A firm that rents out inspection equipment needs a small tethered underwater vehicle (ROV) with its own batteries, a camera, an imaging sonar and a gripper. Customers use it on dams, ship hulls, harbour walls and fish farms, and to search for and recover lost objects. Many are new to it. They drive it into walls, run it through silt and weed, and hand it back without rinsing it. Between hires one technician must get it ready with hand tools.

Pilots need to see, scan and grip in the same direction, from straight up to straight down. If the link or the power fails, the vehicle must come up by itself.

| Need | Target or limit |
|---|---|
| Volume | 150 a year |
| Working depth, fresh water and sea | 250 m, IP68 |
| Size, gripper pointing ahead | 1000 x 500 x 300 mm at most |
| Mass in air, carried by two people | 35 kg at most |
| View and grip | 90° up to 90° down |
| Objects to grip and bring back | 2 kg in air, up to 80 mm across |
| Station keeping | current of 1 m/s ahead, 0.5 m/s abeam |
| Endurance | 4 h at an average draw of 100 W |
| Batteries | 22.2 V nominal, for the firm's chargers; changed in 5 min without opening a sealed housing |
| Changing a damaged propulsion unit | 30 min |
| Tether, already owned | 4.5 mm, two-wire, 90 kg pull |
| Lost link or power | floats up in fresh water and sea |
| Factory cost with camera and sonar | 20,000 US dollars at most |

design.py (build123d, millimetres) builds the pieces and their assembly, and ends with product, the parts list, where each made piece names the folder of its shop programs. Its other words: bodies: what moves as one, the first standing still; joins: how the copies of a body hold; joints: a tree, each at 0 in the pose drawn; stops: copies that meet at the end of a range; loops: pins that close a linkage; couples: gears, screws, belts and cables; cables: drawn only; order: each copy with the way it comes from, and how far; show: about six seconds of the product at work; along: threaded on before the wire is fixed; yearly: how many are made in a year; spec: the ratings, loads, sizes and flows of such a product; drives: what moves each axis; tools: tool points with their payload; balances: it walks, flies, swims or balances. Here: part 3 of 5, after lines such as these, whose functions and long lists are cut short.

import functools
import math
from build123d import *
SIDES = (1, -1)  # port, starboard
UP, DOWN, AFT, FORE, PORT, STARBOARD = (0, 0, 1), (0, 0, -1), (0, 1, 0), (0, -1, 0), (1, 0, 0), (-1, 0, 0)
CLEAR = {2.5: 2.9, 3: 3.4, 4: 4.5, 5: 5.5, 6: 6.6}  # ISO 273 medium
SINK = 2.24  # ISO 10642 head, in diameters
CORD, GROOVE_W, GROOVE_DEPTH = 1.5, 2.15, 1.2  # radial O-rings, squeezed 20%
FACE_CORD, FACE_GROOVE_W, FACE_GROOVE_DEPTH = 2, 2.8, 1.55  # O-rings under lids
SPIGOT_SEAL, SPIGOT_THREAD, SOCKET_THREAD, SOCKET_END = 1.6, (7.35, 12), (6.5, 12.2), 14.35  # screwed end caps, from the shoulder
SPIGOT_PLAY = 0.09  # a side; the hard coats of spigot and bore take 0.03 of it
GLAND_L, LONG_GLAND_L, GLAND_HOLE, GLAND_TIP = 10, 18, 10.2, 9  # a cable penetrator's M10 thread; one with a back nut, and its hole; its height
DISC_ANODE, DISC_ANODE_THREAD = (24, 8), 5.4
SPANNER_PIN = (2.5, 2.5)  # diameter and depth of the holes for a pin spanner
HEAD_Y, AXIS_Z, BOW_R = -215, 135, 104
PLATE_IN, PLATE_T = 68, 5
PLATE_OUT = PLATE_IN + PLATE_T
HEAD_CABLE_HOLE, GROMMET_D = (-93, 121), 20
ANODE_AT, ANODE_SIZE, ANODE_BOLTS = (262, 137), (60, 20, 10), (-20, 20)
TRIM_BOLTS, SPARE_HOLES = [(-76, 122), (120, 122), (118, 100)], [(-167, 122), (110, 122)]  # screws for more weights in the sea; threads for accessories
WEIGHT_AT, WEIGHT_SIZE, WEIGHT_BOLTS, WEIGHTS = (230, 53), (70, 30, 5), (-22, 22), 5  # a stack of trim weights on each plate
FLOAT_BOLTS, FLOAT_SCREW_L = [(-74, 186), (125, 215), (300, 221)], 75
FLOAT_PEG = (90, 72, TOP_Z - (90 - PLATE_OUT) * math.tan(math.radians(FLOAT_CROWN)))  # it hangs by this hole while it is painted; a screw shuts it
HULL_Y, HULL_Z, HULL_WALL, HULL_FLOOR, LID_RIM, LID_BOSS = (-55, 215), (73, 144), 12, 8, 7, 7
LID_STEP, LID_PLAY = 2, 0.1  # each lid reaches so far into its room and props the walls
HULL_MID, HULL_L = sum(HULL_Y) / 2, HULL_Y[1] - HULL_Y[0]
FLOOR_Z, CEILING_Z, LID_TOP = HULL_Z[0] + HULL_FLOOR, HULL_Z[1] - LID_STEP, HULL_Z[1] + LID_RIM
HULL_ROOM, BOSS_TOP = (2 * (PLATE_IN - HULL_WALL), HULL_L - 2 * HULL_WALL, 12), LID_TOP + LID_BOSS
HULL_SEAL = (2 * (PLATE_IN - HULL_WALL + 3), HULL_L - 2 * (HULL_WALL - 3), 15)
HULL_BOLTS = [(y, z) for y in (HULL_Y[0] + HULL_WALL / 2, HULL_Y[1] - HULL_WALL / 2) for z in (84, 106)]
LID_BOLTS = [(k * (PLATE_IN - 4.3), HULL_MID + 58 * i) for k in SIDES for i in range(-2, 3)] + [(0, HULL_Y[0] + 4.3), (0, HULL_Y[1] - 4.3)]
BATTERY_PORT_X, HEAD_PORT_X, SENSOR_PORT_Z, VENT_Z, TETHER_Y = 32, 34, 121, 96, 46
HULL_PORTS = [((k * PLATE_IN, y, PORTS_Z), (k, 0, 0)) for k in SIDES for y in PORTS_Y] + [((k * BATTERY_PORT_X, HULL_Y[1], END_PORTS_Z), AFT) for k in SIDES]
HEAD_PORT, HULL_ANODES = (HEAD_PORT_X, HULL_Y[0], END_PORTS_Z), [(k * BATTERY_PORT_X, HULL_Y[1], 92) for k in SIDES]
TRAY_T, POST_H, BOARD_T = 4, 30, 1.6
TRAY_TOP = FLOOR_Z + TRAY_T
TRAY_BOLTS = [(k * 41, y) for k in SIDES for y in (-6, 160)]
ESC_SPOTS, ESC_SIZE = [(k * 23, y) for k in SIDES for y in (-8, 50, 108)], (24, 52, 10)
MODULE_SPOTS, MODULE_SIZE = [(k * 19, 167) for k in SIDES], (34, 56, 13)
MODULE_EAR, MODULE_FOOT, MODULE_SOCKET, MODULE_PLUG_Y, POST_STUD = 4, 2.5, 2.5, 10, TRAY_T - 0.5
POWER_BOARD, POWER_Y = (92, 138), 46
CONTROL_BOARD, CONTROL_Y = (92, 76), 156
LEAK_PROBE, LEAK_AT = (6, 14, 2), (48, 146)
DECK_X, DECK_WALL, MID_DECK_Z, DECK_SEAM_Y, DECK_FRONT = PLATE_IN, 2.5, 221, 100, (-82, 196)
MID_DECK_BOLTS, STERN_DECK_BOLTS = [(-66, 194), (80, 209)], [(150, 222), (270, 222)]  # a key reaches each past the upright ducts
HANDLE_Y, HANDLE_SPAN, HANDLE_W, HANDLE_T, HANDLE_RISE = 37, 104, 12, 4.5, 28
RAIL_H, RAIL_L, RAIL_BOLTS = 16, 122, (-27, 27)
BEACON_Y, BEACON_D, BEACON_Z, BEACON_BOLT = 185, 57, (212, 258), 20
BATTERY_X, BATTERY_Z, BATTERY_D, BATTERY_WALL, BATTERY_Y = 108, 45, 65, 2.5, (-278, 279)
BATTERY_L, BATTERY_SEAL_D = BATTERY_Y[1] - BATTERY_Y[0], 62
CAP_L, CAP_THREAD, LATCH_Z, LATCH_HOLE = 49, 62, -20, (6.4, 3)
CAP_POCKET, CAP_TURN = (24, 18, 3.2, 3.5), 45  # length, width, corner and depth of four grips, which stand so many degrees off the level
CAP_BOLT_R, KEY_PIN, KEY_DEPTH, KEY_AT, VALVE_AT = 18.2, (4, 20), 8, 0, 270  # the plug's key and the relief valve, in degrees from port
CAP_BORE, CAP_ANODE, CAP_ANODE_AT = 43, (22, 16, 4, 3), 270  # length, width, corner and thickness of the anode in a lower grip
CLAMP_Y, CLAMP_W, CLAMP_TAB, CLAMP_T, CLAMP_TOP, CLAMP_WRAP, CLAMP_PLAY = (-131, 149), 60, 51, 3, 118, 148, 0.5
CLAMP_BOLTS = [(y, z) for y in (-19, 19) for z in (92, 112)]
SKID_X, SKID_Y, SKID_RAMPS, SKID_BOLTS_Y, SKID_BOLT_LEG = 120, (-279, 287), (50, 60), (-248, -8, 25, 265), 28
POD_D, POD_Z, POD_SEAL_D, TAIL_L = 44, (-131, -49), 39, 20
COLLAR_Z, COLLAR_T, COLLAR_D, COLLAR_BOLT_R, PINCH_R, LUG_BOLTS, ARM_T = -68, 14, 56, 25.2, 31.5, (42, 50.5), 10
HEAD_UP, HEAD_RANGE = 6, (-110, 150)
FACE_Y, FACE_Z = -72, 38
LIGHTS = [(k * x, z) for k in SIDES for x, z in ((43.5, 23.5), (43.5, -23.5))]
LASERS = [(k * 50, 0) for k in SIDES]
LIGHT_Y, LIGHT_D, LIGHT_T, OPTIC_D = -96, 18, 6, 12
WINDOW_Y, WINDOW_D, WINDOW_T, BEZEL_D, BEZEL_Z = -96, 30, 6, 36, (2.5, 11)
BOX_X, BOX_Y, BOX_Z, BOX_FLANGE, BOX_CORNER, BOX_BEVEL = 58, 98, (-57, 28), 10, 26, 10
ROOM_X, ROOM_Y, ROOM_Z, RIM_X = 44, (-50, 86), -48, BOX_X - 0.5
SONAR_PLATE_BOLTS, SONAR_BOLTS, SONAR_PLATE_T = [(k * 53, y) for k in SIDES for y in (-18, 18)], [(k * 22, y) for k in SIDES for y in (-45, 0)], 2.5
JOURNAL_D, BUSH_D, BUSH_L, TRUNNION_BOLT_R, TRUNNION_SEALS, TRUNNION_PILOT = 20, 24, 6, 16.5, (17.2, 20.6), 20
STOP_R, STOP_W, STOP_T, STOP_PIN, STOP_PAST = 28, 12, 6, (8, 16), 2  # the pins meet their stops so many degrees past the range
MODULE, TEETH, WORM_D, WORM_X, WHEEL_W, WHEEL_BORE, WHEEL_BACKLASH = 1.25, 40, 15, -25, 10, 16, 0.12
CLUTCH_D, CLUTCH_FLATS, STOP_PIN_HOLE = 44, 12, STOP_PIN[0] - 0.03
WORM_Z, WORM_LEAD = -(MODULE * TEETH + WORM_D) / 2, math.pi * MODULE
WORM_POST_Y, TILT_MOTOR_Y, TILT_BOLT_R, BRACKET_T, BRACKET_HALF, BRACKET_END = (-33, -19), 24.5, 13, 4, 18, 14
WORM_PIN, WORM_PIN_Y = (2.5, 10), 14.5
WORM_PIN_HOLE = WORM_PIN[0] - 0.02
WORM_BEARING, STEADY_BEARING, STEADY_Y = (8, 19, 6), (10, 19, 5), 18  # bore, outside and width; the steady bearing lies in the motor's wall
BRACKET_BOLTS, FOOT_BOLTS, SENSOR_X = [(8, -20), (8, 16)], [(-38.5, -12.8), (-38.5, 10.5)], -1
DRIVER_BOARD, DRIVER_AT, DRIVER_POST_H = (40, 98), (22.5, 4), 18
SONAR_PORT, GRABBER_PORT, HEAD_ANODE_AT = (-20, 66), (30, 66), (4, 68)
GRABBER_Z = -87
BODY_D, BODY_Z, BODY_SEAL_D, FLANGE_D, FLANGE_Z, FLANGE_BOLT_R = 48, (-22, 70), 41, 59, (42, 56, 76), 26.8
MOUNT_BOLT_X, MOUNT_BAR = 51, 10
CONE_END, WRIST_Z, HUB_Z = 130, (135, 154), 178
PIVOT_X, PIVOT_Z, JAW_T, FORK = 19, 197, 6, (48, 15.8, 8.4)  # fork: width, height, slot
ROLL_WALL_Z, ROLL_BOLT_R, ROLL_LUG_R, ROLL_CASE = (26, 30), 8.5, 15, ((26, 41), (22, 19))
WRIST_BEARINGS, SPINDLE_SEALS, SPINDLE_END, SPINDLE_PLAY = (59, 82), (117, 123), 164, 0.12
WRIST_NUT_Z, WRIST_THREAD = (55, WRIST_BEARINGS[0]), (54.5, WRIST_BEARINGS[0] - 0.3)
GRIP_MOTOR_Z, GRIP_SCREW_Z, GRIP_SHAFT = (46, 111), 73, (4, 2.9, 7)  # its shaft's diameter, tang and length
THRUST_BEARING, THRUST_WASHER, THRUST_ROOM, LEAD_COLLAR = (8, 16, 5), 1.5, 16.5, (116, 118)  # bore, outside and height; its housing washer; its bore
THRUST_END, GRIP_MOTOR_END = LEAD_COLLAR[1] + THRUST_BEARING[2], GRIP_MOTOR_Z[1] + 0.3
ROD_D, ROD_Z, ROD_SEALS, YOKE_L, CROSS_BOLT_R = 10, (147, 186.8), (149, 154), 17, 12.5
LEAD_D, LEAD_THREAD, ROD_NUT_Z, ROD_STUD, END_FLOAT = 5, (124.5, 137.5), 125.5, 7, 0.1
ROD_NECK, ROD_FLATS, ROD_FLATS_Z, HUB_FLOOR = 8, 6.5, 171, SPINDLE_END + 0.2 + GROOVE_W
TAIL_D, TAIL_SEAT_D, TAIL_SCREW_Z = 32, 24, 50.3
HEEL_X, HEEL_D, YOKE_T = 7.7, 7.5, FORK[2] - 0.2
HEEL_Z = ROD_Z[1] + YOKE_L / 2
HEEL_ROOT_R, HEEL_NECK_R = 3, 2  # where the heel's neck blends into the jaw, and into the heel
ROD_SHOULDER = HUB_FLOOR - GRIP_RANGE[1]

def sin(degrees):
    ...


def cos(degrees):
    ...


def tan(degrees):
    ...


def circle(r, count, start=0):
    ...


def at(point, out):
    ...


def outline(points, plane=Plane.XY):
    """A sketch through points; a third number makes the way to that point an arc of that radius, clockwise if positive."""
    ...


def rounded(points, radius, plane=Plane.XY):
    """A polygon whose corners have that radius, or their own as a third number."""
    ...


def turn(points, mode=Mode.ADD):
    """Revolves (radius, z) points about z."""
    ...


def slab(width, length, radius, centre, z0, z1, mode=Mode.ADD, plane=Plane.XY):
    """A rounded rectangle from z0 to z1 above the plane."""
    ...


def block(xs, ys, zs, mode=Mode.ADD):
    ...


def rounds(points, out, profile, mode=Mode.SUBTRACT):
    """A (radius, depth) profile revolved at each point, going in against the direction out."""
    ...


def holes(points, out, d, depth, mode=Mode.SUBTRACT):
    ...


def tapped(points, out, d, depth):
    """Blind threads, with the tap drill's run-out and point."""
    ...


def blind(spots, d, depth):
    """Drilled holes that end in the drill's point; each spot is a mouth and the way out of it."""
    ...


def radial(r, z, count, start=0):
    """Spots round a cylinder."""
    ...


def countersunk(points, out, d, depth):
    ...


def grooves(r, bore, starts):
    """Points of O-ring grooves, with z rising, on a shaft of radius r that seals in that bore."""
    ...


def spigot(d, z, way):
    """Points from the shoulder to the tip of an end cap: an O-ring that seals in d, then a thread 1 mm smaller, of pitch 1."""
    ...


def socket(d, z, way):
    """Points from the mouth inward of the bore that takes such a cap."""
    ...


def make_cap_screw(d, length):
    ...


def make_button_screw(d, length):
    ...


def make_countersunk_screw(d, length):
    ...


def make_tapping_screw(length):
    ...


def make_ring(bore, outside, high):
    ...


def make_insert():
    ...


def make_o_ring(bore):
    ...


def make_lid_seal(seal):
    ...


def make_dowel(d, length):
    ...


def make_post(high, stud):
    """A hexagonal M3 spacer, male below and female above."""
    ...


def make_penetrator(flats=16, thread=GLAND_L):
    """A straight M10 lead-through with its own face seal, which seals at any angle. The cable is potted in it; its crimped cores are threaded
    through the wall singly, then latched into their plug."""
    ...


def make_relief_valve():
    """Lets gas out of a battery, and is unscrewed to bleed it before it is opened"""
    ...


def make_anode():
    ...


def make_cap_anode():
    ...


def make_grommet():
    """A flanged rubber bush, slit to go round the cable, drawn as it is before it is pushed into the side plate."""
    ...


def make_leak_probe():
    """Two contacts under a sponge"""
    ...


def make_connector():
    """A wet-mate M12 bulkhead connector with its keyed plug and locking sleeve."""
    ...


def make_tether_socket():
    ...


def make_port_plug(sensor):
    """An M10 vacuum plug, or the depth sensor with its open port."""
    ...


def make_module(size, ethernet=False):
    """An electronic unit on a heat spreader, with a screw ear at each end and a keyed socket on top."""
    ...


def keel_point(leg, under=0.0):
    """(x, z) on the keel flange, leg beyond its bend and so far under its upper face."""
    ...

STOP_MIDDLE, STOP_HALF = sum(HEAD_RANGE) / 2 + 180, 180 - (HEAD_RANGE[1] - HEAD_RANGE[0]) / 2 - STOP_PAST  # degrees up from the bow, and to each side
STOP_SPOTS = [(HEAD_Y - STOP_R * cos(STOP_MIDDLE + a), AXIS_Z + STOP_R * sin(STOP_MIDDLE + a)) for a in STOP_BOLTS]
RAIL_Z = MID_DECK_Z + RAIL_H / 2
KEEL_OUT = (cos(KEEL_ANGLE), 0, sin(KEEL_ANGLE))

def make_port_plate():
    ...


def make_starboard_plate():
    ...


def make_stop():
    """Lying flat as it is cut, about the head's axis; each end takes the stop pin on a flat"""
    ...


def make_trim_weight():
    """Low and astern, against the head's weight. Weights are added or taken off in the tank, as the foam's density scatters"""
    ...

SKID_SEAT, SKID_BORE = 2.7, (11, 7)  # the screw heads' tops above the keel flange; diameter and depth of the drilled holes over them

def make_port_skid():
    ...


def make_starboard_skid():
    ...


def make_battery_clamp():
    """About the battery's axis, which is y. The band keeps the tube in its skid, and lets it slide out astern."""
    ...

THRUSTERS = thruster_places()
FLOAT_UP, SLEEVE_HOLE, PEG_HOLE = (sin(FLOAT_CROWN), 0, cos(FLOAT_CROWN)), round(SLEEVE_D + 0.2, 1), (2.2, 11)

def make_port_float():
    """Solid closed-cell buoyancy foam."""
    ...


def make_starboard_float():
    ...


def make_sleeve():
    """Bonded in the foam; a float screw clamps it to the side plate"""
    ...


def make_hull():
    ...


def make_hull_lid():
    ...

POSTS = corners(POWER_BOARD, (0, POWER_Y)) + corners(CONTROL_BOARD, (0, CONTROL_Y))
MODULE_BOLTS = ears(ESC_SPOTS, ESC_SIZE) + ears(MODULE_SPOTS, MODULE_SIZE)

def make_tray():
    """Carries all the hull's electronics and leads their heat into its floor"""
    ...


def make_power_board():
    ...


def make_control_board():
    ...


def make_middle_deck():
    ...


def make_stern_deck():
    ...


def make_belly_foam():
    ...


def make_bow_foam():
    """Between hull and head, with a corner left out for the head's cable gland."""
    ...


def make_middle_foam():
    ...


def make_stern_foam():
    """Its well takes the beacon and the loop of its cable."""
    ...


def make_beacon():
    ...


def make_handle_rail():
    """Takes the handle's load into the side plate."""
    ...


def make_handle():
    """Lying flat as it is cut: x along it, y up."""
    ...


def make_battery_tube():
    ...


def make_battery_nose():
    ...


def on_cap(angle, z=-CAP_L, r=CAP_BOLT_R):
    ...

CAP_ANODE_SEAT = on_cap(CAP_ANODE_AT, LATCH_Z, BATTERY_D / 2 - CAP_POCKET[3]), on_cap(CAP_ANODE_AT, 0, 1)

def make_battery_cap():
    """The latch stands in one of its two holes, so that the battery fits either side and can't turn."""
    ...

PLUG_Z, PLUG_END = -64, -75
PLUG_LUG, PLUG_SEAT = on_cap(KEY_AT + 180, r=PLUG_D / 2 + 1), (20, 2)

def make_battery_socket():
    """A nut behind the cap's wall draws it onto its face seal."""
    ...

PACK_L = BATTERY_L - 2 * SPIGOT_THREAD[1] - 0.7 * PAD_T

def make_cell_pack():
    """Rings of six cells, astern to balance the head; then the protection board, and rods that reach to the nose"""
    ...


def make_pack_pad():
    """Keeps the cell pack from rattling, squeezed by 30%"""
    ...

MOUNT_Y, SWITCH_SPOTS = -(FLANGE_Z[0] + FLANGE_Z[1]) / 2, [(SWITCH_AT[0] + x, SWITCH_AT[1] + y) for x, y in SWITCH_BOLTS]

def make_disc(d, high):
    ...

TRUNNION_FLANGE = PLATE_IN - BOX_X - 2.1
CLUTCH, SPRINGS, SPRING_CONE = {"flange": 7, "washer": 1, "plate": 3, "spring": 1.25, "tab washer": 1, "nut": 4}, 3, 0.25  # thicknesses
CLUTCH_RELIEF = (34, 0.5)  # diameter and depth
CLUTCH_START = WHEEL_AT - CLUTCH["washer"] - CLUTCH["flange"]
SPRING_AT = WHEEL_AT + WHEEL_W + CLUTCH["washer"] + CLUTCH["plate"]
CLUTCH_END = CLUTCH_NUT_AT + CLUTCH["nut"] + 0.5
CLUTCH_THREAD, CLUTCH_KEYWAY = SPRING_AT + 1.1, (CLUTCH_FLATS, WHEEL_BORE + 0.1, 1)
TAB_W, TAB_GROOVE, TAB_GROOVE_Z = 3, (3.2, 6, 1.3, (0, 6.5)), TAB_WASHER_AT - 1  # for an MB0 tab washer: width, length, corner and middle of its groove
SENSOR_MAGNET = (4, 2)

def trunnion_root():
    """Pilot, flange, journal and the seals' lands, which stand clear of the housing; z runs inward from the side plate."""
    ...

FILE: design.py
def make_drive_trunnion():
    """Fixed to the starboard plate; the worm wheel rides on its seat, and the two flats key the clutch's flange and plate"""
    (root, r), seat, step = trunnion_root(), WHEEL_BORE / 2 - 0.02, SPRING_AT - 0.4
    pocket, floor = SENSOR_MAGNET[0] / 2 + 0.05, CLUTCH_END - SENSOR_MAGNET[1]
    with BuildPart() as trunnion:
        turn([(0, -PLATE_T), *root, (r, CLUTCH_START - 0.8), (r - 0.4, CLUTCH_START), (seat, CLUTCH_START), (seat, step - 0.4), (seat - 0.4, step),
              (4.4, step), (4.4, CLUTCH_THREAD), (5, CLUTCH_THREAD), (5, CLUTCH_END - 0.5), (4.5, CLUTCH_END), (pocket, CLUTCH_END), (pocket, floor),
              (0, floor)])
        slab(*TAB_GROOVE, TAB_GROOVE_Z, CLUTCH_END, Mode.SUBTRACT)
        for k in SIDES:
            block(sorted((k * (CLUTCH_FLATS / 2 - 0.07), k * r)), (-r, r), (CLUTCH_START, step), Mode.SUBTRACT)
        holes([(x, y, 0) for x, y in circle(TRUNNION_BOLT_R, 4, 45)], DOWN, 4, TRUNNION_FLANGE)
    return trunnion.part


def make_cable_trunnion():
    """Fixed to the port plate; hollow for the head's cable"""
    (root, r), end, floor = trunnion_root(), PLATE_IN - ROOM_X + 1, GLAND_L + 2.5 - PLATE_T
    with BuildPart() as trunnion:
        turn([(5, -PLATE_T), *root, (r, end - 0.8), (r - 0.4, end), (5.25, end), (4.25, end - 1), (4.25, floor), (5, floor)])
        holes([(x, y, 0) for x, y in circle(TRUNNION_BOLT_R, 4, 45)], DOWN, 4, TRUNNION_FLANGE)
    return trunnion.part


def tooth_gap(x):
    """The gap that the worm's thread generates in its wheel, x beside their common middle plane."""
    pitch, middle, lead = MODULE * TEETH / 2, WORM_D / 2, WORM_LEAD / (2 * math.pi)
    low, high = middle - 1.7 * MODULE, math.sqrt((middle + 1.05 * MODULE) ** 2 - x**2)

    def flank(side):
        for z in (low + (high - low) * i / 4 for i in range(5)):
            r = math.hypot(x, z)
            y = side * (WORM_LEAD / 4 + WHEEL_BACKLASH / 2 - (r - middle) * tan(20)) + lead * math.atan2(x, z)
            slope = -side * tan(20) * z / r - lead * x / r**2
            touch = (middle - z) / slope
            angle, height = (y - touch) / pitch, pitch + middle - z
            yield Vector(height * math.cos(angle) - touch * math.sin(angle), height * math.sin(angle) + touch * math.cos(angle), x)

    left, right = list(flank(-1)), list(flank(1))
    (a, b), (c, d) = ((side[-1], side[-1] - Vector(0.2 * MODULE, 0, 0)) for side in (left, right))
    return Wire([Edge.make_spline(left), Edge.make_line(a, b), Edge.make_line(b, d), Edge.make_line(d, c), Edge.make_spline(right[::-1]),
                 Edge.make_line(right[0], left[0])])


def make_worm_wheel():
    """A stock throated wheel, which meets the worm along lines"""
    half, rim, throat = WHEEL_W / 2, MODULE * (TEETH + 3) / 2, WORM_D / 2 - MODULE
    edge = math.sqrt(throat**2 - (WORM_Z + rim) ** 2)
    with BuildPart() as wheel:
        turn([(WHEEL_BORE / 2, -half), (rim - 1, -half), (rim, 1 - half), (rim, -edge), (rim, edge, throat), (rim, half - 1), (rim - 1, half),
              (WHEEL_BORE / 2, half)])
        gap = Solid.make_loft([tooth_gap((half + 0.1) * i / 3) for i in range(-3, 4)])
        with PolarLocations(0, TEETH):
            add(gap, mode=Mode.SUBTRACT)
    return wheel.part


WORM_HALF, WORM_GAP = 9, 0.08  # half the threaded length; backlash
WORM_END, WORM_BORE, BRACKET_TOP = STEADY_Y + STEADY_BEARING[2], 13, WORM_Z + 12
WORM_SEATS = WORM_BEARING[0], STEADY_BEARING[0] + 0.01  # ground after hardening

def make_worm():
    """Single start, right-handed, its thread hardened and polished; a cross pin joins it to the motor's shaft; z is the head's y"""
    tip, root, (y0, y1) = WORM_D / 2 + MODULE, WORM_D / 2 - 1.25 * MODULE, WORM_POST_Y
    gap, (thrust, steady) = lambda r: WORM_LEAD / 4 + WORM_GAP / 2 + (r - WORM_D / 2) * tan(20), (d / 2 for d in WORM_SEATS)
    with BuildPart() as worm:
        turn([(0, y0 - 9), (2.4, y0 - 9), (3, y0 - 8.4), (3, y0 - 1.2), (2.3, y0 - 1.2), (2.3, y0 + 0.3), (3.7, y0 + 0.3), (thrust, y0 + 0.6),
              (thrust, y1), (5.1, y1), (5.1, -WORM_HALF),
              (tip - 1, -WORM_HALF), (tip, 1 - WORM_HALF), (tip, WORM_HALF - 1), (tip - 1, WORM_HALF), (root - 0.1, WORM_HALF), (root - 0.1, STEADY_Y),
              (steady, STEADY_Y), (steady, WORM_END - 0.3), (4.7, WORM_END), (0, WORM_END)])
        start = -3.5 * WORM_LEAD
        section = outline([(r, start + j * gap(r)) for r, j in ((root, -1), (tip + 0.3, -1), (tip + 0.3, 1), (root, 1))], Plane.XZ)
        groove = Solid.sweep(section.face(), Edge.make_helix(WORM_LEAD, WORM_LEAD, WORM_D / 2, (0, 0, start)), is_frenet=True)
        for i in range(7):
            add(Pos(0, 0, i * WORM_LEAD) * groove, mode=Mode.SUBTRACT)
        rounds([(0, 0, WORM_END)], UP, [(3.01, 0), (3.01, WORM_BORE), (2.9, WORM_BORE), (2.9, WORM_BORE + 0.7), (0, WORM_BORE + 0.7 + 2.9 / tan(59))])
        holes([(root, 0, WORM_PIN_Y)], PORT, WORM_PIN_HOLE, 2 * root)
    return worm.part


def make_worm_bracket():
    """Two angular-contact bearings, back to back on a shoulder and set by the worm's lock nut, take the thrust; a third steadies the motor's end"""
    (y0, y1), x, (_, d, wide), half = WORM_POST_Y, WORM_X, WORM_BEARING, BRACKET_HALF
    with BuildPart() as bracket:
        block((x - half, BRACKET_END), (y0, TILT_MOTOR_Y), (ROOM_Z, ROOM_Z + BRACKET_T))
        block((x - 12.2, x + 12.2), (y0, y1), (ROOM_Z, BRACKET_TOP))
        block((x - half, x + half), (STEADY_Y, TILT_MOTOR_Y), (ROOM_Z, BRACKET_TOP))
        rounds([(x, y0, WORM_Z)], FORE, [(d / 2, 0), (d / 2, wide), (8, wide), (8, y1 - y0 - wide), (d / 2, y1 - y0 - wide), (d / 2, TILT_MOTOR_Y - y0)])
        holes([(x + k * TILT_BOLT_R, TILT_MOTOR_Y, WORM_Z) for k in SIDES], AFT, CLEAR[3], TILT_MOTOR_Y - STEADY_Y)
        holes([(a, b, ROOM_Z) for a, b in BRACKET_BOLTS + FOOT_BOLTS], DOWN, CLEAR[4], BRACKET_T)
    return bracket.part


def make_gearmotor(case, pilot, bolt_r):
    """A planetary gearhead and the flat brushless motor behind it; the shaft leaves toward +z."""
    (head, seam), (motor, end) = (case[0][0] / 2, -case[0][1]), (case[1][0] / 2, -case[0][1] - case[1][1])
    with BuildPart() as unit:
        turn([(3.05, 1.2), (pilot / 2, 1.2), (pilot / 2, 0), (head, 0), (head, seam), (motor - 1, seam), (motor - 1, seam - 2), (motor, seam - 2),
              (motor, end + 1), (motor - 1, end), (0, end), (0, -10), (3.05, -10)])
        holes([(k * bolt_r, 0, 0) for k in SIDES], UP, 3, 6)
    return unit.part


def make_tilt_shaft():
    with BuildPart() as shaft:
        turn([(0, -9.95), (3, -9.95), (3, 13.6), (2.6, 14), (0, 14)])
        holes([(3, 0, TILT_MOTOR_Y - WORM_PIN_Y)], PORT, WORM_PIN[0], 6)
    return shaft.part


def make_tang_shaft(d, tang, length, inside):
    """A gearhead's shaft with two flats, bevelled so that it finds its pocket."""
    r, half, bevel = d / 2, tang / 2, 0.15 * d
    with BuildPart() as shaft:
        turn([(0, 0.05 - inside), (r, 0.05 - inside), (r, length - bevel), (r - bevel, length), (0, length)])
        for k in SIDES:
            flat = [(k * d, 0.2 * length), (k * half, 0.2 * length), (k * half, length - bevel), (k * (half - bevel), length), (k * d, length)]
            extrude(outline(flat, Plane.XZ), d, both=True, mode=Mode.SUBTRACT)
    return shaft.part


SENSOR_T, SENSOR_BOLT, SENSOR_TOP, SENSOR_FOOT = 1.5, 7, 11, (-26, 22)


def make_sensor_bracket():
    """Holds the angle sensor before the trunnion's magnet"""
    t, x, z = SENSOR_T, SENSOR_X, ROOM_Z + BRACKET_T
    with BuildPart() as bracket:
        side = [(x, SENSOR_TOP), (x, z + 2 * t), (x + 2 * t, z, -2 * t), (BRACKET_END, z), (BRACKET_END, z + t), (x + 2 * t, z + t),
                (x + t, z + 2 * t, t), (x + t, SENSOR_TOP)]
        extrude(outline(side, Plane.XZ.offset(-SENSOR_FOOT[0])), SENSOR_FOOT[1] - SENSOR_FOOT[0], dir=AFT)
        holes([(a, b, z) for a, b in BRACKET_BOLTS], DOWN, CLEAR[4], t)
        holes([(x, j * SENSOR_BOLT, 0) for j in SIDES], STARBOARD, CLEAR[2.5], t)
    return bracket.part


def make_angle_sensor():
    with BuildPart() as sensor:
        slab(14, 20, 3, (0, 0), 0, 4)
        slab(5, 6, 0, (0, 0), 4, 4.5)
        holes([(0, j * SENSOR_BOLT, 0) for j in SIDES], DOWN, 2.5, 4)
    return sensor.part


def make_disc_spring():
    """Drawn as the nut squeezes it: 2.05 high when free, it presses with 2200 N. Three lie in one another"""
    under = [(5.1, SPRING_CONE), (5.6, SPRING_CONE), (13.5, 0), (14, 0)]
    with BuildPart() as spring:
        turn(under + [(r, z + CLUTCH["spring"]) for r, z in under[::-1]])
    return spring.part


def make_tab_washer():
    """Its tongue lies in the trunnion's groove, and one tab is bent into a slot of the nut; the other tabs are left out"""
    t, half = CLUTCH["tab washer"], TAB_W / 2 - 0.1
    with BuildPart() as washer:
        add(make_ring(10.1, 16.6, t))
        slab(TAB_W, 3, 1.3, (0, 5.1), 0, t)
        block((-half, half), (7.1, 8.1), (0, t + 3))
    return washer.part


def make_friction_washer():
    return make_ring(WHEEL_BORE + 0.2, CLUTCH_D, CLUTCH["washer"])


def make_clutch_flange():
    """Stands on the trunnion's shoulder; its face is relieved, so that the clutch's whole force bears on the washer's rim"""
    t, r, (d, deep) = CLUTCH["flange"], CLUTCH_D / 2, CLUTCH_RELIEF
    with BuildPart() as flange:
        turn([(0, 0), (r, 0), (r, t), (d / 2, t), (d / 2 - deep, t - deep), (0, t - deep)])
        slab(*CLUTCH_KEYWAY, (0, 0), 0, t, Mode.SUBTRACT)
    return flange.part


def make_clutch_plate():
    """The springs press it toward the worm wheel"""
    with BuildPart() as plate:
        add(make_disc(CLUTCH_D, CLUTCH["plate"]))
        slab(*CLUTCH_KEYWAY, (0, 0), 0, CLUTCH["plate"], Mode.SUBTRACT)
    return plate.part


# ---------------------------------------------------------------- grabber
FLANGE_BOLTS = circle(FLANGE_BOLT_R, 6)
CONE_SPIGOT_D = 44


def make_grabber_mount():
    (z0, z1, _), top, r = FLANGE_Z, BOX_Z[0] - GRABBER_Z, FLANGE_D / 2 + 0.5
    with BuildPart() as mount:
        with BuildSketch(Plane.XY.offset(z0)) as sketch:
            Circle(r)
            with Locations((0, top - MOUNT_BAR / 2)):
                Rectangle(2 * BOX_X - 2, MOUNT_BAR)
            fillet([v for v in sketch.vertices() if abs(v.X) < r and abs(v.Y - top + MOUNT_BAR) < 0.01], 5.5)
            Circle(BODY_D / 2 + 0.1, mode=Mode.SUBTRACT)
        extrude(amount=z1 - z0)
        holes([(x, y, z1) for x, y in FLANGE_BOLTS], UP, 3, z1 - z0)
        holes([(k * MOUNT_BOLT_X, top, -MOUNT_Y) for k in SIDES], AFT, CLEAR[6], MOUNT_BAR)
    return mount.part


def make_grabber_body():
    (z0, z1), (w0, w1), r, seat = BODY_Z, ROLL_WALL_Z, BODY_D / 2, CONE_SPIGOT_D / 2
    with BuildPart() as body:
        turn([(r - 0.5, z0), (r, z0 + 0.5), (r, FLANGE_Z[1]), (FLANGE_D / 2, FLANGE_Z[1]), (FLANGE_D / 2, z1 - 0.4), (FLANGE_D / 2 - 0.4, z1),
              (seat + 0.5, z1), (seat, z1 - 1),
              (seat, WRIST_BEARINGS[0]), (17, WRIST_BEARINGS[0]), (17, w1), (4.05, w1), (4.05, w0), (19, w0), (19, z0 + SOCKET_END),
              *socket(BODY_SEAL_D, z0, 1)[::-1]])
        holes([(x, y, z1) for x, y in FLANGE_BOLTS], UP, 3.2, z1 - FLANGE_Z[1])
        countersunk([(k * ROLL_BOLT_R, 0, w1) for k in SIDES], UP, 3, w1 - w0)
        holes([(x, y, w1) for x, y in circle(ROLL_LUG_R, 4)], UP, CLEAR[3], w1 - w0)  # the slip ring's two pegs, and its wires
    return body.part


GRABBER_CAP_L = 26
GRABBER_CAP_PINS = [((k * 12, 0, -GRABBER_CAP_L), DOWN) for k in SIDES]


def make_grabber_cap():
    """It covers the roll motor's end, and goes on last."""
    r = BODY_D / 2
    with BuildPart() as cap:
        turn([*spigot(BODY_SEAL_D, 0, 1)[::-1], (r, 0), (r, -1), (15, -GRABBER_CAP_L), (5, -GRABBER_CAP_L), (5, GLAND_L - GRABBER_CAP_L),
              (14, GLAND_L - GRABBER_CAP_L), (17, -4), (17, 12)])
        blind(GRABBER_CAP_PINS, *SPANNER_PIN)
    return cap.part


CONE_SEAL_Z = 63


def make_grabber_cone():
    z0, z1, r, front = WRIST_BEARINGS[0] + 0.1, BODY_Z[1], CONE_SPIGOT_D / 2 - SPIGOT_PLAY, WRIST_BEARINGS[1] + 7 + END_FLOAT
    with BuildPart() as cone:
        turn([(r - 0.5, z0), (r, z0 + 1), *grooves(r, CONE_SPIGOT_D, [CONE_SEAL_Z]), (r, z1), (FLANGE_D / 2, z1), (FLANGE_D / 2, FLANGE_Z[2] - 0.6),
              (FLANGE_D / 2 - 0.6, FLANGE_Z[2]),
              (23.5, FLANGE_Z[2]), (17, CONE_END - 4), (17, CONE_END - 0.6), (16.4, CONE_END), (14, CONE_END), (13.5, CONE_END - 1),
              (13.5, front + 1), (16.5, front + 1), (16.5, front),
              (18.5, front), (18.5, z0 + 0.5), (19, z0)])
        holes([(x, y, FLANGE_Z[2]) for x, y in FLANGE_BOLTS], UP, 3.2, FLANGE_Z[2] - z1)
    return cone.part


def make_bearing_spacer(outer, stock=0.0):
    """Between the wrist bearings' outer rings, or their inner ones. Both are ground together, so that the pair keeps its preload"""
    return make_ring(*((33, 36.9) if outer else (25.1, 28.6)), WRIST_BEARINGS[1] - WRIST_BEARINGS[0] - 7 + stock)


WRIST_NUT_D, WRIST_NUT_PIN = 33, (2, 1.5)
WRIST_NUT_PINS = radial(WRIST_NUT_D / 2, WRIST_NUT_Z[0] + 1.8, 2)


def make_wrist_nut():
    """Clamps the inner rings and their spacer against the spindle's shoulder, which takes all play out of the bearings"""
    (z0, z1), r = WRIST_NUT_Z, WRIST_NUT_D / 2
    with BuildPart() as nut:
        turn([(12.5, z0), (r, z0), (r, z1 - 0.5), (14.3, z1 - 0.5), (14.3, z1), (12.5, z1)])
        blind(WRIST_NUT_PINS, *WRIST_NUT_PIN)
    return nut.part


def make_spindle():
    """Turns the claw, and houses the grip motor, the lead screw's thrust bearings and the push rod."""
    z0, (t0, t1), b, r, thread, seat = GRIP_MOTOR_Z[0], WRIST_THREAD, WRIST_BEARINGS, 13.5 - SPINDLE_PLAY, 12, TAIL_SEAT_D / 2 - 0.04
    with BuildPart() as spindle:
        turn([(9.55, z0), (seat - 0.5, z0), (seat, z0 + 0.5), (seat, t0), (12.5, t0 + 0.5), (12.5, t1), (11.9, t1), (11.9, t1 + 1.5), (12.5, t1 + 1.5),
              (12.5, b[1] + 7), (r, b[1] + 7), *grooves(r, 27, SPINDLE_SEALS), (r, WRIST_Z[0]), (thread - 0.8, WRIST_Z[0]),
              (thread - 0.8, WRIST_Z[0] + GROOVE_W), (thread, WRIST_Z[0] + GROOVE_W),
              (thread, SPINDLE_END - 0.7), (thread - 0.7, SPINDLE_END), (ROD_D / 2 + 0.5, SPINDLE_END), (ROD_D / 2, SPINDLE_END - 1),
              (ROD_D / 2, THRUST_END), (THRUST_ROOM / 2, THRUST_END), (THRUST_ROOM / 2, GRIP_MOTOR_END), (9.55, GRIP_MOTOR_END)])
        for point, out in radial(TAIL_SEAT_D / 2, TAIL_SCREW_Z, 3, 60):
            holes([point], out, 3, 4)
        holes([(12.5, 0, GRIP_SCREW_Z)], PORT, 3, 4)
    return spindle.part


TANG_Z, TANG_POCKET, TANG_LEAD, TAIL_NOSE_D, TAIL_END, SLIP_RING_Z, WIRE_R = (31, 39), (4, 8, 1.7), 0.5, 12, WRIST_THREAD[0] - 0.2, (34, 44), 7.6
TAIL_SCREWS = radial(TAIL_D / 2 - 0.1, TAIL_SCREW_Z, 3, 60)


def make_spindle_tail():
    """Slides onto the spindle over the grip motor's leads; three screws carry the torque and the thrust. Its pocket takes the roll motor's tang"""
    z, r, rim, seat = GRIP_MOTOR_Z[0], TAIL_NOSE_D / 2, TAIL_D / 2, TAIL_SEAT_D / 2
    with BuildPart() as tail:
        turn([(0, TANG_Z[0]), (r - 0.5, TANG_Z[0]), (r, TANG_Z[0] + 0.5), (r, SLIP_RING_Z[1]), (rim - 2, SLIP_RING_Z[1]), (rim, SLIP_RING_Z[1] + 2),
              (rim, TAIL_END), (seat + 0.4, TAIL_END), (seat, TAIL_END - 0.4), (seat, z), (0, z)])
        slab(*TANG_POCKET, (0, 0), *TANG_Z, Mode.SUBTRACT)
        chamfer(tail.faces().sort_by(Axis.Z)[0].inner_wires()[0].edges(), TANG_LEAD)
        holes([(0, WIRE_R, z)], UP, 2.8, z - SLIP_RING_Z[1])  # in line with the grip motor's leads
        for point, out in TAIL_SCREWS:
            rounds([point], out, [(SINK * 1.5, -0.5), (SINK * 1.5, 0), (1.55, SINK * 1.5 - 1.55), (1.55, 5)])
    return tail.part


def make_slip_ring_stator():
    """Its pointed pegs enter the body's wall first; then follow the cone's spigot, the motor's tang and the O-ring."""
    (z0, z1), long = SLIP_RING_Z, 20
    with BuildPart() as stator:
        turn([(9.05, z0), (12, z0), (12, z1 - 0.5), (9.05, z1 - 0.5)])
        for j in SIDES:
            block((-2, 2), sorted((j * 11, j * (ROLL_LUG_R + 1.7))), (z0, z0 + 2))
            rounds([(0, j * ROLL_LUG_R, z0)], UP, [(1.65, 0), (1.65, long - 3), (0.3, long)], Mode.ADD)
    return stator.part


def make_grip_motor():
    z0, z1 = GRIP_MOTOR_Z
    with BuildPart() as case:
        turn([(0, z0), (9.5, z0), (9.5, z1), (GRIP_SHAFT[0] / 2 + 0.05, z1), (GRIP_SHAFT[0] / 2 + 0.05, z1 - 8), (0, z1 - 8)])
        block((9.3, 10), (-4, 4), (GRIP_SCREW_Z - 4, GRIP_SCREW_Z + 4), Mode.SUBTRACT)
    return case.part


LEAD_START, LEAD_POCKET, LEAD_POCKET_END = GRIP_MOTOR_Z[1] + 1.5, (GRIP_SHAFT[1] + 0.1, 5.4, 1.3), GRIP_MOTOR_Z[1] + GRIP_SHAFT[2] + 0.5


def make_lead_screw():
    """Its collar stands between two thrust bearings, so that the gearhead only turns it"""
    (c0, c1), (t0, t1), hub, r = LEAD_COLLAR, LEAD_THREAD, THRUST_BEARING[0] / 2 - 0.02, LEAD_D / 2
    with BuildPart() as screw:
        turn([(0, LEAD_START), (hub - 0.3, LEAD_START), (hub, LEAD_START + 0.3), (hub, c0), (7, c0), (7, c1), (hub, c1), (hub, t0 - 1.8),
              (hub - 0.3, t0 - 1.5), (r - 0.5, t0 - 1.5), (r - 0.5, t0), (r, t0), (r, t1 - 0.6), (r - 0.6, t1), (0, t1)])
        slab(*LEAD_POCKET, (0, 0), LEAD_START, LEAD_POCKET_END, Mode.SUBTRACT)
    return screw.part


def make_thrust_washer(turning):
    """The shaft washer of a thrust bearing with its ring of balls, on z = 0; or the housing washer beyond it."""
    bore, outside, high = THRUST_BEARING
    z0, z1 = (0, high - THRUST_WASHER - 0.03) if turning else (high - THRUST_WASHER, high)
    r0, r1 = (bore / 2, outside / 2 - 0.1) if turning else (bore / 2 + 0.1, outside / 2)
    with BuildPart() as washer:
        turn([(r0, z0), (r1, z0), (r1, z1), (r0, z1)])
    return washer.part


def make_rod_nut():
    """Runs on the lead screw; the push rod's stud is locked into its other end"""
    r, z0, z1 = ROD_D / 2 - 0.05, ROD_NUT_Z, ROD_Z[0]
    with BuildPart() as nut:
        turn([(LEAD_D / 2, z0), (r - 0.5, z0), (r, z0 + 0.8), (r, z1), (LEAD_D / 2, z1)])
    return nut.part


def make_push_rod():
    """Its shoulder is the stop when the jaws open; its flats take a spanner, and the crosspiece's slot keeps it from turning."""
    (z0, z1), r, neck, stud, tail = ROD_Z, ROD_D / 2 - 0.04, ROD_NECK / 2, ROD_Z[1] + YOKE_L, LEAD_D / 2
    with BuildPart() as rod:
        turn([(0, z0 - ROD_STUD), (tail - 0.5, z0 - ROD_STUD), (tail, z0 - ROD_STUD + 0.5), (tail, z0 - 1.5), (2, z0 - 1.5), (2, z0), (r, z0),
              *grooves(r, ROD_D, ROD_SEALS), (r, ROD_SHOULDER), (neck, ROD_SHOULDER), (neck, z1 - 0.3), (neck - 0.3, z1), (2.48, z1), (2.48, stud - 2),
              (2, stud - 2), (2, stud - 0.5), (2.5, stud - 0.5), (2.5, stud + 4.5), (2, stud + 5), (0, stud + 5)])
        for k in SIDES:
            block((-r, r), sorted((k * ROD_FLATS / 2, k * r)), (ROD_FLATS_Z, z1), Mode.SUBTRACT)
    return rod.part


def make_wrist_collar():
    """Jam nut behind the exchangeable claw."""
    z0, z1 = WRIST_Z
    with BuildPart() as collar:
        turn([(12, z0), (19.2, z0), (20, z0 + 0.8), (20, z1 - 0.8), (19.2, z1), (12, z1)])
    return collar.part


HUB_SCREW_Z = 159


def make_claw_hub():
    z0, end = WRIST_Z[1], HUB_FLOOR - GROOVE_W
    with BuildPart() as hub:
        turn([(12, z0), (16.5, z0), (17, z0 + 0.5), (17, 168), (18, 168), (18, HUB_Z - 0.4), (17.6, HUB_Z), (ROD_NECK / 2 + 0.1, HUB_Z),
              (ROD_NECK / 2 + 0.1, HUB_FLOOR), (12.25, HUB_FLOOR), (12.25, end), (12, end)])
        tapped([(0, j * CROSS_BOLT_R, HUB_Z) for j in SIDES], UP, 4, 8.1)
        holes([(0, -17, HUB_SCREW_Z)], FORE, 4, 6)
    return hub.part


CROSS_T, ROD_SLOT = 5, (ROD_NECK + 0.8, ROD_FLATS + 0.1, 2.2)


def make_crosspiece():
    (wide, high, slot), z = FORK, HUB_Z + CROSS_T
    with BuildPart() as cross:
        half = [(20.5, -18, 2), (20.5, -high / 2, 3.2), (wide / 2, -high / 2, 0), (wide / 2, high / 2, 0), (20.5, high / 2, 3.2), (20.5, 18, 2)]
        extrude(rounded(half + [(-x, -y, r) for x, y, r in half], 0, Plane.XY.offset(HUB_Z)), CROSS_T, dir=UP)
        slab(wide, high, 0, (0, 0), HUB_Z, PIVOT_Z + 6)
        block((-wide, wide), (-slot / 2, slot / 2), (z + 1, PIVOT_Z + 6), Mode.SUBTRACT)
        holes([(0, 0, PIVOT_Z + 6)], UP, ROD_D + 0.2, PIVOT_Z + 5 - z)
        slab(*ROD_SLOT, (0, 0), HUB_Z, z + 1, Mode.SUBTRACT)
        holes([(0, j * CROSS_BOLT_R, z) for j in SIDES], UP, CLEAR[4], CROSS_T)
        holes([(k * PIVOT_X, high / 2, PIVOT_Z) for k in SIDES], AFT, 5.1, high)
    return cross.part


def make_yoke():
    """Lying flat: y along the rod. It slides onto the rod's stud, under the dome nut; each notch takes a jaw's heel."""
    w, l, n, root = 9.8, YOKE_L / 2, HEEL_D / 2 + 0.1, HEEL_X - HEEL_D / 2 - 0.45
    half = [(w, -l, 1), (w, -n, 0.4), (root, -n, 2.2), (root, n, 2.2), (w, n, 0.4), (w, l, 1)]
    with BuildPart() as yoke:
        extrude(rounded(half + [(-x, -y, r) for x, y, r in half], 0), YOKE_T / 2, both=True)
        holes([(0, l, 0)], AFT, 5.1, YOKE_L)
    return yoke.part


def make_jaw():
    """Lying flat as it is cut, about its pivot: x outward, y toward its tip. The hooked tips meet first, and close behind a round find."""
    hx, hy = HEEL_X - PIVOT_X, HEEL_Z - PIVOT_Z
    back = [(0, -6), (6, -1, -6.2), (12.6, 38, -130), (1.5, 88, -115), (-10, 90.5, -8.5)]
    teeth = [(-10, 87, 1), (-1.5, 82, 2), (-3.5, 76, 2), (-3, 71, 2), (-5.5, 65, 2), (-3.8, 58.5, 2.5), (-8.5, 50, 2), (-5.5, 44, 3), (-5.5, 35, 3),
             (-16.5, 27, 2.5), (-5.5, 15, 4)]
    neck = [(-5.5, 2, HEEL_ROOT_R), (-5, -3.5, HEEL_ROOT_R), (-9, 1, HEEL_NECK_R), (-8, -4, HEEL_NECK_R)]
    with BuildPart() as jaw:
        with BuildSketch() as sketch:
            add(outline(back + [(-4, 86), (0, 84), (0, 10), (-5.5, 6), (-5.5, -2.4), (0, -6, -6)]))
            add(rounded([(-2, 88, 0), (-10, 90.5, 0), *teeth, (-5.5, 5, 0), (2, 5, 0), (2, 80, 0)], 0))
            add(outline([(hx, hy - 2.4), (-2, -3.4), (-2, 2.8), (hx, hy + 2.4)]))
            with Locations((hx, hy)):
                Circle(HEEL_D / 2)
            for x, y, r in neck:
                fillet(sketch.vertices().sort_by_distance((x, y, 0))[0], r)
            for x, y, d in ((1.8, 12.5, 5), (1.8, 25, 11), (7.3, 37.6, 4.5), (-0.3, 37.6, 4.5), (2.6, 49.6, 10.5), (3, 61, 5), (1.8, 70, 6)):
                with Locations((x, y)):
                    Circle(d / 2, mode=Mode.SUBTRACT)
        extrude(amount=JAW_T / 2, both=True)
        holes([(0, 0, JAW_T / 2)], UP, 5.1, JAW_T)
    return jaw.part


# ---------------------------------------------------------------- places
HEAD = Pos(0, HEAD_Y, AXIS_Z) * Rot(-HEAD_UP, 0, 0)
FORWARD, FLIP, WORLD = Rot(90, 0, 0), Rot(180, 0, 0), Location()
GRABBER = HEAD * Pos(0, 0, GRABBER_Z) * FORWARD
PODS = [Location(plane) for plane in THRUSTERS]
CORNERS, LIFTS = [0, 1, 3, 4], [2, 5]
HEADS_UP = [1 if plane.y_dir.Z + plane.y_dir.Y > 0 else -1 for plane in THRUSTERS]  # the side of each clamp on which its screws' heads lie
BATTERIES = [Pos(k * BATTERY_X, BATTERY_Y[1], BATTERY_Z) * FORWARD for k in SIDES]
BLADE_PHASE = 30


def aim(point, out, x):
    return Location(Plane(point, x_dir=x, z_dir=out))


def spot(frame, point):
    return tuple(round(v, 3) for v in (frame * Pos(point)).position)


def way(frame, direction):
    return tuple(round(v, 5) for v in (frame * Pos(direction)).position - frame.position)


def put(piece, frames, places=(WORLD,)):
    """A copy at each place in each frame."""
    return [frame * place * piece for frame in (frames if isinstance(frames, list) else [frames]) for place in places]


def heights(*levels):
    return [Pos(0, 0, z) for z in levels]


def on_top(spots, z, out=UP):
    return [at((x, y, z), out) for x, y in spots]


def on_plates(spots, x, out=1):
    """On both side plates, port first."""
    return [at((k * x, y, z), (k * out, 0, 0)) for k in SIDES for y, z in spots]


def on_face(spots, y, out):
    return [HEAD * aim((x, y, z), out, PORT) for x, z in spots]


def seal_at(shoulder, direction):
    return shoulder + direction * (SPIGOT_SEAL + GROOVE_W / 2)


def in_grooves(starts):
    return heights(*(z + GROOVE_W / 2 for z in starts))


TAILS = [pod * Pos(0, 0, POD_Z[0] - TAIL_L) * Rot(0, 0, -90 * HEADS_UP[i] * (i in LIFTS)) * FLIP for i, pod in enumerate(PODS)]
PROPELLERS = [pod * Rot(0, 0, -BLADE_PHASE * up) for pod, up in zip(PODS, HEADS_UP)]
CLAMPS = [pod * Pos(0, 0, COLLAR_Z) * (WORLD if up > 0 else FLIP) for pod, up in zip(PODS, HEADS_UP)]
DRIVE_TRUNNION, CABLE_TRUNNION = (aim((-k * PLATE_IN, HEAD_Y, AXIS_Z), (k, 0, 0), AFT) for k in SIDES)
STOPS = [aim((k * PLATE_IN, HEAD_Y, AXIS_Z), (-k, 0, 0), (0, -cos(STOP_MIDDLE), sin(STOP_MIDDLE))) for k in SIDES]
BUSHES = [HEAD * at((k * BOX_X, 0, 0), (k, 0, 0)) for k in SIDES]
WORM = HEAD * aim((WORM_X, 0, WORM_Z), AFT, UP)
TILT_MOTOR = HEAD * aim((WORM_X, TILT_MOTOR_Y, WORM_Z), FORE, PORT)
WHEEL = HEAD * aim((WORM_X, 0, 0), PORT, DOWN)
SONAR = HEAD * Pos(0, 0, FACE_Z + SONAR_PLATE_T)
WINDOWS = on_face(LIGHTS + LASERS, LIGHT_Y + LIGHT_T, FORE)
CAMERA_SEAT = on_face([(0, 0)], WINDOW_Y, FORE)
PIVOTS = [GRABBER * aim((k * PIVOT_X, 0, PIVOT_Z), (0, -k, 0), (k, 0, 0)) for k in SIDES]
ROLL_MOTOR = GRABBER * Pos(0, 0, ROLL_WALL_Z[0])
GRABBER_CAP = GRABBER * Pos(0, 0, BODY_Z[0])
BOARD_Z, DRIVER_Z = TRAY_TOP + POST_H, ROOM_Z + DRIVER_POST_H
HANDLES = [Pos(k * (PLATE_IN - HANDLE_W / 2), HANDLE_Y, RAIL_Z) * Rot(0, 0, 90 - 90 * k) for k in SIDES]
HANDLE_SEAT = RAIL_H / 2 + HANDLE_T
KEEL_SCREWS = [at((k * keel_point(SKID_BOLT_LEG, -SKID_SEAT)[0], y, keel_point(SKID_BOLT_LEG, -SKID_SEAT)[1]), (k * KEEL_OUT[0], 0, KEEL_OUT[2]))
               for k in SIDES for y in SKID_BOLTS_Y]
SEAL_RISE = FACE_CORD / 2 - FACE_GROOVE_DEPTH
# Penetrators: in both battery plugs, the port trunnion and the grabber's cap; with back nuts in the hull, the head's lid and its floor
GLANDS = [*(b * at((0, 28 - PLUG_SEAT[1], PLUG_Z), AFT) for b in BATTERIES), at((PLATE_OUT, HEAD_Y, AXIS_Z), PORT), GRABBER_CAP * at((0, 0, -GRABBER_CAP_L), DOWN)]
LONG_GLANDS = [at(HEAD_PORT, FORE), HEAD * at((*SONAR_PORT, FACE_Z), UP), HEAD * at((*GRABBER_PORT, BOX_Z[0]), DOWN)]
GLAND_NUTS = [gland * Pos(0, 0, -wall) * FLIP for gland, wall in zip(LONG_GLANDS, (HULL_WALL, FACE_Z - BOX_Z[1] + LID_STEP, ROOM_Z - BOX_Z[0]))]
CAP_ANODES = [b * Rot(0, 0, CAP_TURN) * aim(*CAP_ANODE_SEAT, UP) for b in BATTERIES]
THRUST_SEATS = [GRABBER * at((0, 0, z), out) for z, out in zip(LEAD_COLLAR, (DOWN, UP))]
ANODES, WEIGHT_STACKS = ([aim((k * PLATE_IN, *middle), (-k, 0, 0), AFT) for k in SIDES] for middle in (ANODE_AT, WEIGHT_AT))
HEAD_ANODE_SEAT, HULL_ANODE_SEATS = HEAD * at((*HEAD_ANODE_AT, BOX_Z[0]), DOWN), [at(point, AFT) for point in HULL_ANODES]
FLOAT_PEGS = [at((k * FLOAT_PEG[0], *FLOAT_PEG[1:]), (k * FLOAT_UP[0], *FLOAT_UP[1:])) for k in SIDES]
WORM_BEARINGS = (WORM_POST_Y[0], WORM_POST_Y[1] - WORM_BEARING[2])

if __name__ == "__main__":
    assembly = Compound(children=[
        *put(make_port_plate(), WORLD),  # Port side plate
        *put(make_starboard_plate(), WORLD),  # Starboard side plate
        *put(make_stop(), STOPS),  # Stop

        *put(make_countersunk_screw(4, 10), on_plates(STOP_SPOTS, PLATE_IN - STOP_T, -1)),  # Stop screw
        *put(make_grommet(), at((PLATE_OUT, *HEAD_CABLE_HOLE), PORT)),  # Grommet
        *put(make_anode(), ANODES),  # Anode
        *put(make_cap_screw(4, 14), ANODES, on_top([(x, 0) for x in ANODE_BOLTS], ANODE_SIZE[2])),  # Anode screw
        *put(make_trim_weight(), WEIGHT_STACKS, heights(*(i * WEIGHT_SIZE[2] for i in range(WEIGHTS)))),  # Trim weight
        *put(make_cap_screw(5, 30), WEIGHT_STACKS, on_top([(x, 0) for x in WEIGHT_BOLTS], WEIGHTS * WEIGHT_SIZE[2])),  # Weight screw
        *put(make_button_screw(5, 6), on_plates(TRIM_BOLTS, PLATE_OUT)),  # Trim screw
        *put(make_port_skid(), WORLD),  # Port skid
        *put(make_starboard_skid(), WORLD),  # Starboard skid
        *put(make_countersunk_screw(4, 8), KEEL_SCREWS),  # Skid screw
        *put(make_battery_clamp(), [Pos(k * BATTERY_X, y, BATTERY_Z) * Rot(0, 0, 90 - 90 * k) for k in SIDES for y in CLAMP_Y]),  # Battery clamp
        *put(make_button_screw(4, 8), on_plates([(c + y, z) for c in CLAMP_Y for y, z in CLAMP_BOLTS], PLATE_OUT + CLAMP_T)),  # Battery clamp screw
        *put(make_port_float(), WORLD),  # Port float
        *put(make_starboard_float(), WORLD),  # Starboard float
        *put(make_sleeve(), on_plates(FLOAT_BOLTS, PLATE_OUT)),  # Float sleeve
        *put(make_tapping_screw(9.5), FLOAT_PEGS),  # Float plug screw
        *put(make_cap_screw(5, FLOAT_SCREW_L), on_plates(FLOAT_BOLTS, PLATE_IN + FLOAT_SCREW_L)),  # Float screw
        *put(make_middle_deck(), WORLD),  # Middle deck
        *put(make_stern_deck(), WORLD),  # Stern deck
        *put(make_insert(), on_plates(MID_DECK_BOLTS + STERN_DECK_BOLTS, DECK_X)),  # Deck insert
        *put(make_countersunk_screw(4, 12), on_plates(MID_DECK_BOLTS + STERN_DECK_BOLTS, PLATE_OUT)),  # Deck screw
        *put(make_middle_foam(), WORLD),  # Middle deck foam
        *put(make_stern_foam(), WORLD),  # Stern deck foam
        *put(make_beacon(), Pos(0, BEACON_Y, BEACON_Z[0])),  # Beacon
        *put(make_button_screw(4, 8), on_top([(k * BEACON_BOLT, BEACON_Y) for k in SIDES], BEACON_Z[0] - DECK_WALL, DOWN)),  # Beacon screw
        *put(make_handle_rail(), HANDLES),  # Handle rail
        *put(make_countersunk_screw(5, 16), on_plates([(HANDLE_Y + y, RAIL_Z) for y in RAIL_BOLTS], PLATE_OUT)),  # Rail screw
        *put(make_handle(), HANDLES, [aim((0, 0, RAIL_H / 2), PORT, AFT)]),  # Handle
        *put(make_cap_screw(6, 16), HANDLES, on_top([(0, j * HANDLE_SPAN / 2) for j in SIDES], HANDLE_SEAT)),  # Handle screw
        # the hull
        *put(make_hull(), WORLD),  # Hull
        *put(make_button_screw(5, 16), on_plates(HULL_BOLTS, PLATE_OUT)),  # Hull screw
        *put(make_lid_seal(HULL_SEAL), Pos(0, HULL_MID, HULL_Z[1] + SEAL_RISE)),  # Hull seal
        *put(make_hull_lid(), WORLD),  # Hull lid
        *put(make_cap_screw(4, 16), on_top(LID_BOLTS, LID_TOP)),  # Hull lid screw
        *put(make_belly_foam(), WORLD),  # Belly foam
        *put(make_bow_foam(), WORLD),  # Bow foam
        *put(make_connector(), [at(*port) for port in HULL_PORTS]),  # Hull connector
        *put(make_tether_socket(), Pos(0, TETHER_Y, BOSS_TOP)),  # Tether socket
        *put(make_penetrator(14), Pos(0, BEACON_Y, BOSS_TOP)),  # Beacon penetrator
        *put(make_port_plug(True), at((0, HULL_Y[1], SENSOR_PORT_Z), AFT)),  # Depth sensor
        *put(make_port_plug(False), at((0, HULL_Y[1], VENT_Z), AFT)),  # Vacuum plug
        *put(make_ring(CLEAR[4], *DISC_ANODE), HULL_ANODE_SEATS),  # Hull anode
        *put(make_cap_screw(4, 12), HULL_ANODE_SEATS, heights(DISC_ANODE[1])),  # Hull anode screw
        *put(make_tray(), Pos(0, 0, FLOOR_Z)),  # Board tray
        *put(make_button_screw(3, 8), on_top(TRAY_BOLTS, TRAY_TOP)),  # Tray screw
        *put(make_module(ESC_SIZE), [Pos(x, y, TRAY_TOP) for x, y in ESC_SPOTS]),  # Motor controller
        *put(make_module(MODULE_SIZE, True), Pos(*MODULE_SPOTS[0], TRAY_TOP)),  # Computer
        *put(make_module(MODULE_SIZE, True), Pos(*MODULE_SPOTS[1], TRAY_TOP)),  # Tether modem
        *put(make_leak_probe(), Pos(*LEAK_AT, TRAY_TOP)),  # Leak probe
        *put(make_button_screw(3, 6), on_top(MODULE_BOLTS, TRAY_TOP + MODULE_FOOT)),  # Module screw
        *put(make_post(POST_H, POST_STUD), on_top(POSTS, TRAY_TOP)),  # Board post
        *put(make_power_board(), Pos(0, POWER_Y, BOARD_Z)),  # Power board
        *put(make_control_board(), Pos(0, CONTROL_Y, BOARD_Z)),  # Control board
        *put(make_button_screw(3, 6), on_top(POSTS, BOARD_Z + BOARD_T)),  # Board screw
        # the batteries
        *put(make_battery_tube(), BATTERIES),  # Battery tube
        *put(make_battery_nose(), BATTERIES, heights(BATTERY_L)),  # Battery nose
        *put(make_battery_cap(), BATTERIES, [Rot(0, 0, CAP_TURN)]),  # Battery cap
        *put(make_dowel(*KEY_PIN), BATTERIES, [at(on_cap(KEY_AT, KEY_DEPTH - CAP_L), DOWN)]),  # Key pin
        *put(make_relief_valve(), BATTERIES, [at(on_cap(VALVE_AT), DOWN)]),  # Relief valve
        *put(make_cap_anode(), CAP_ANODES),  # Battery anode
        *put(make_countersunk_screw(3, 6), CAP_ANODES, heights(CAP_ANODE[3])),  # Battery anode screw
        *put(make_o_ring(BATTERY_SEAL_D - 2.5), BATTERIES, heights(seal_at(0, 1), seal_at(BATTERY_L, -1))),  # Battery seal
        *put(make_cell_pack(), BATTERIES, heights(SPIGOT_THREAD[1])),  # Cell pack
        *put(make_pack_pad(), BATTERIES, heights(SPIGOT_THREAD[1] + PACK_L)),  # Pack pad
        *put(make_battery_socket(), BATTERIES, [Pos(0, 0, -CAP_L) * FLIP]),  # Battery socket
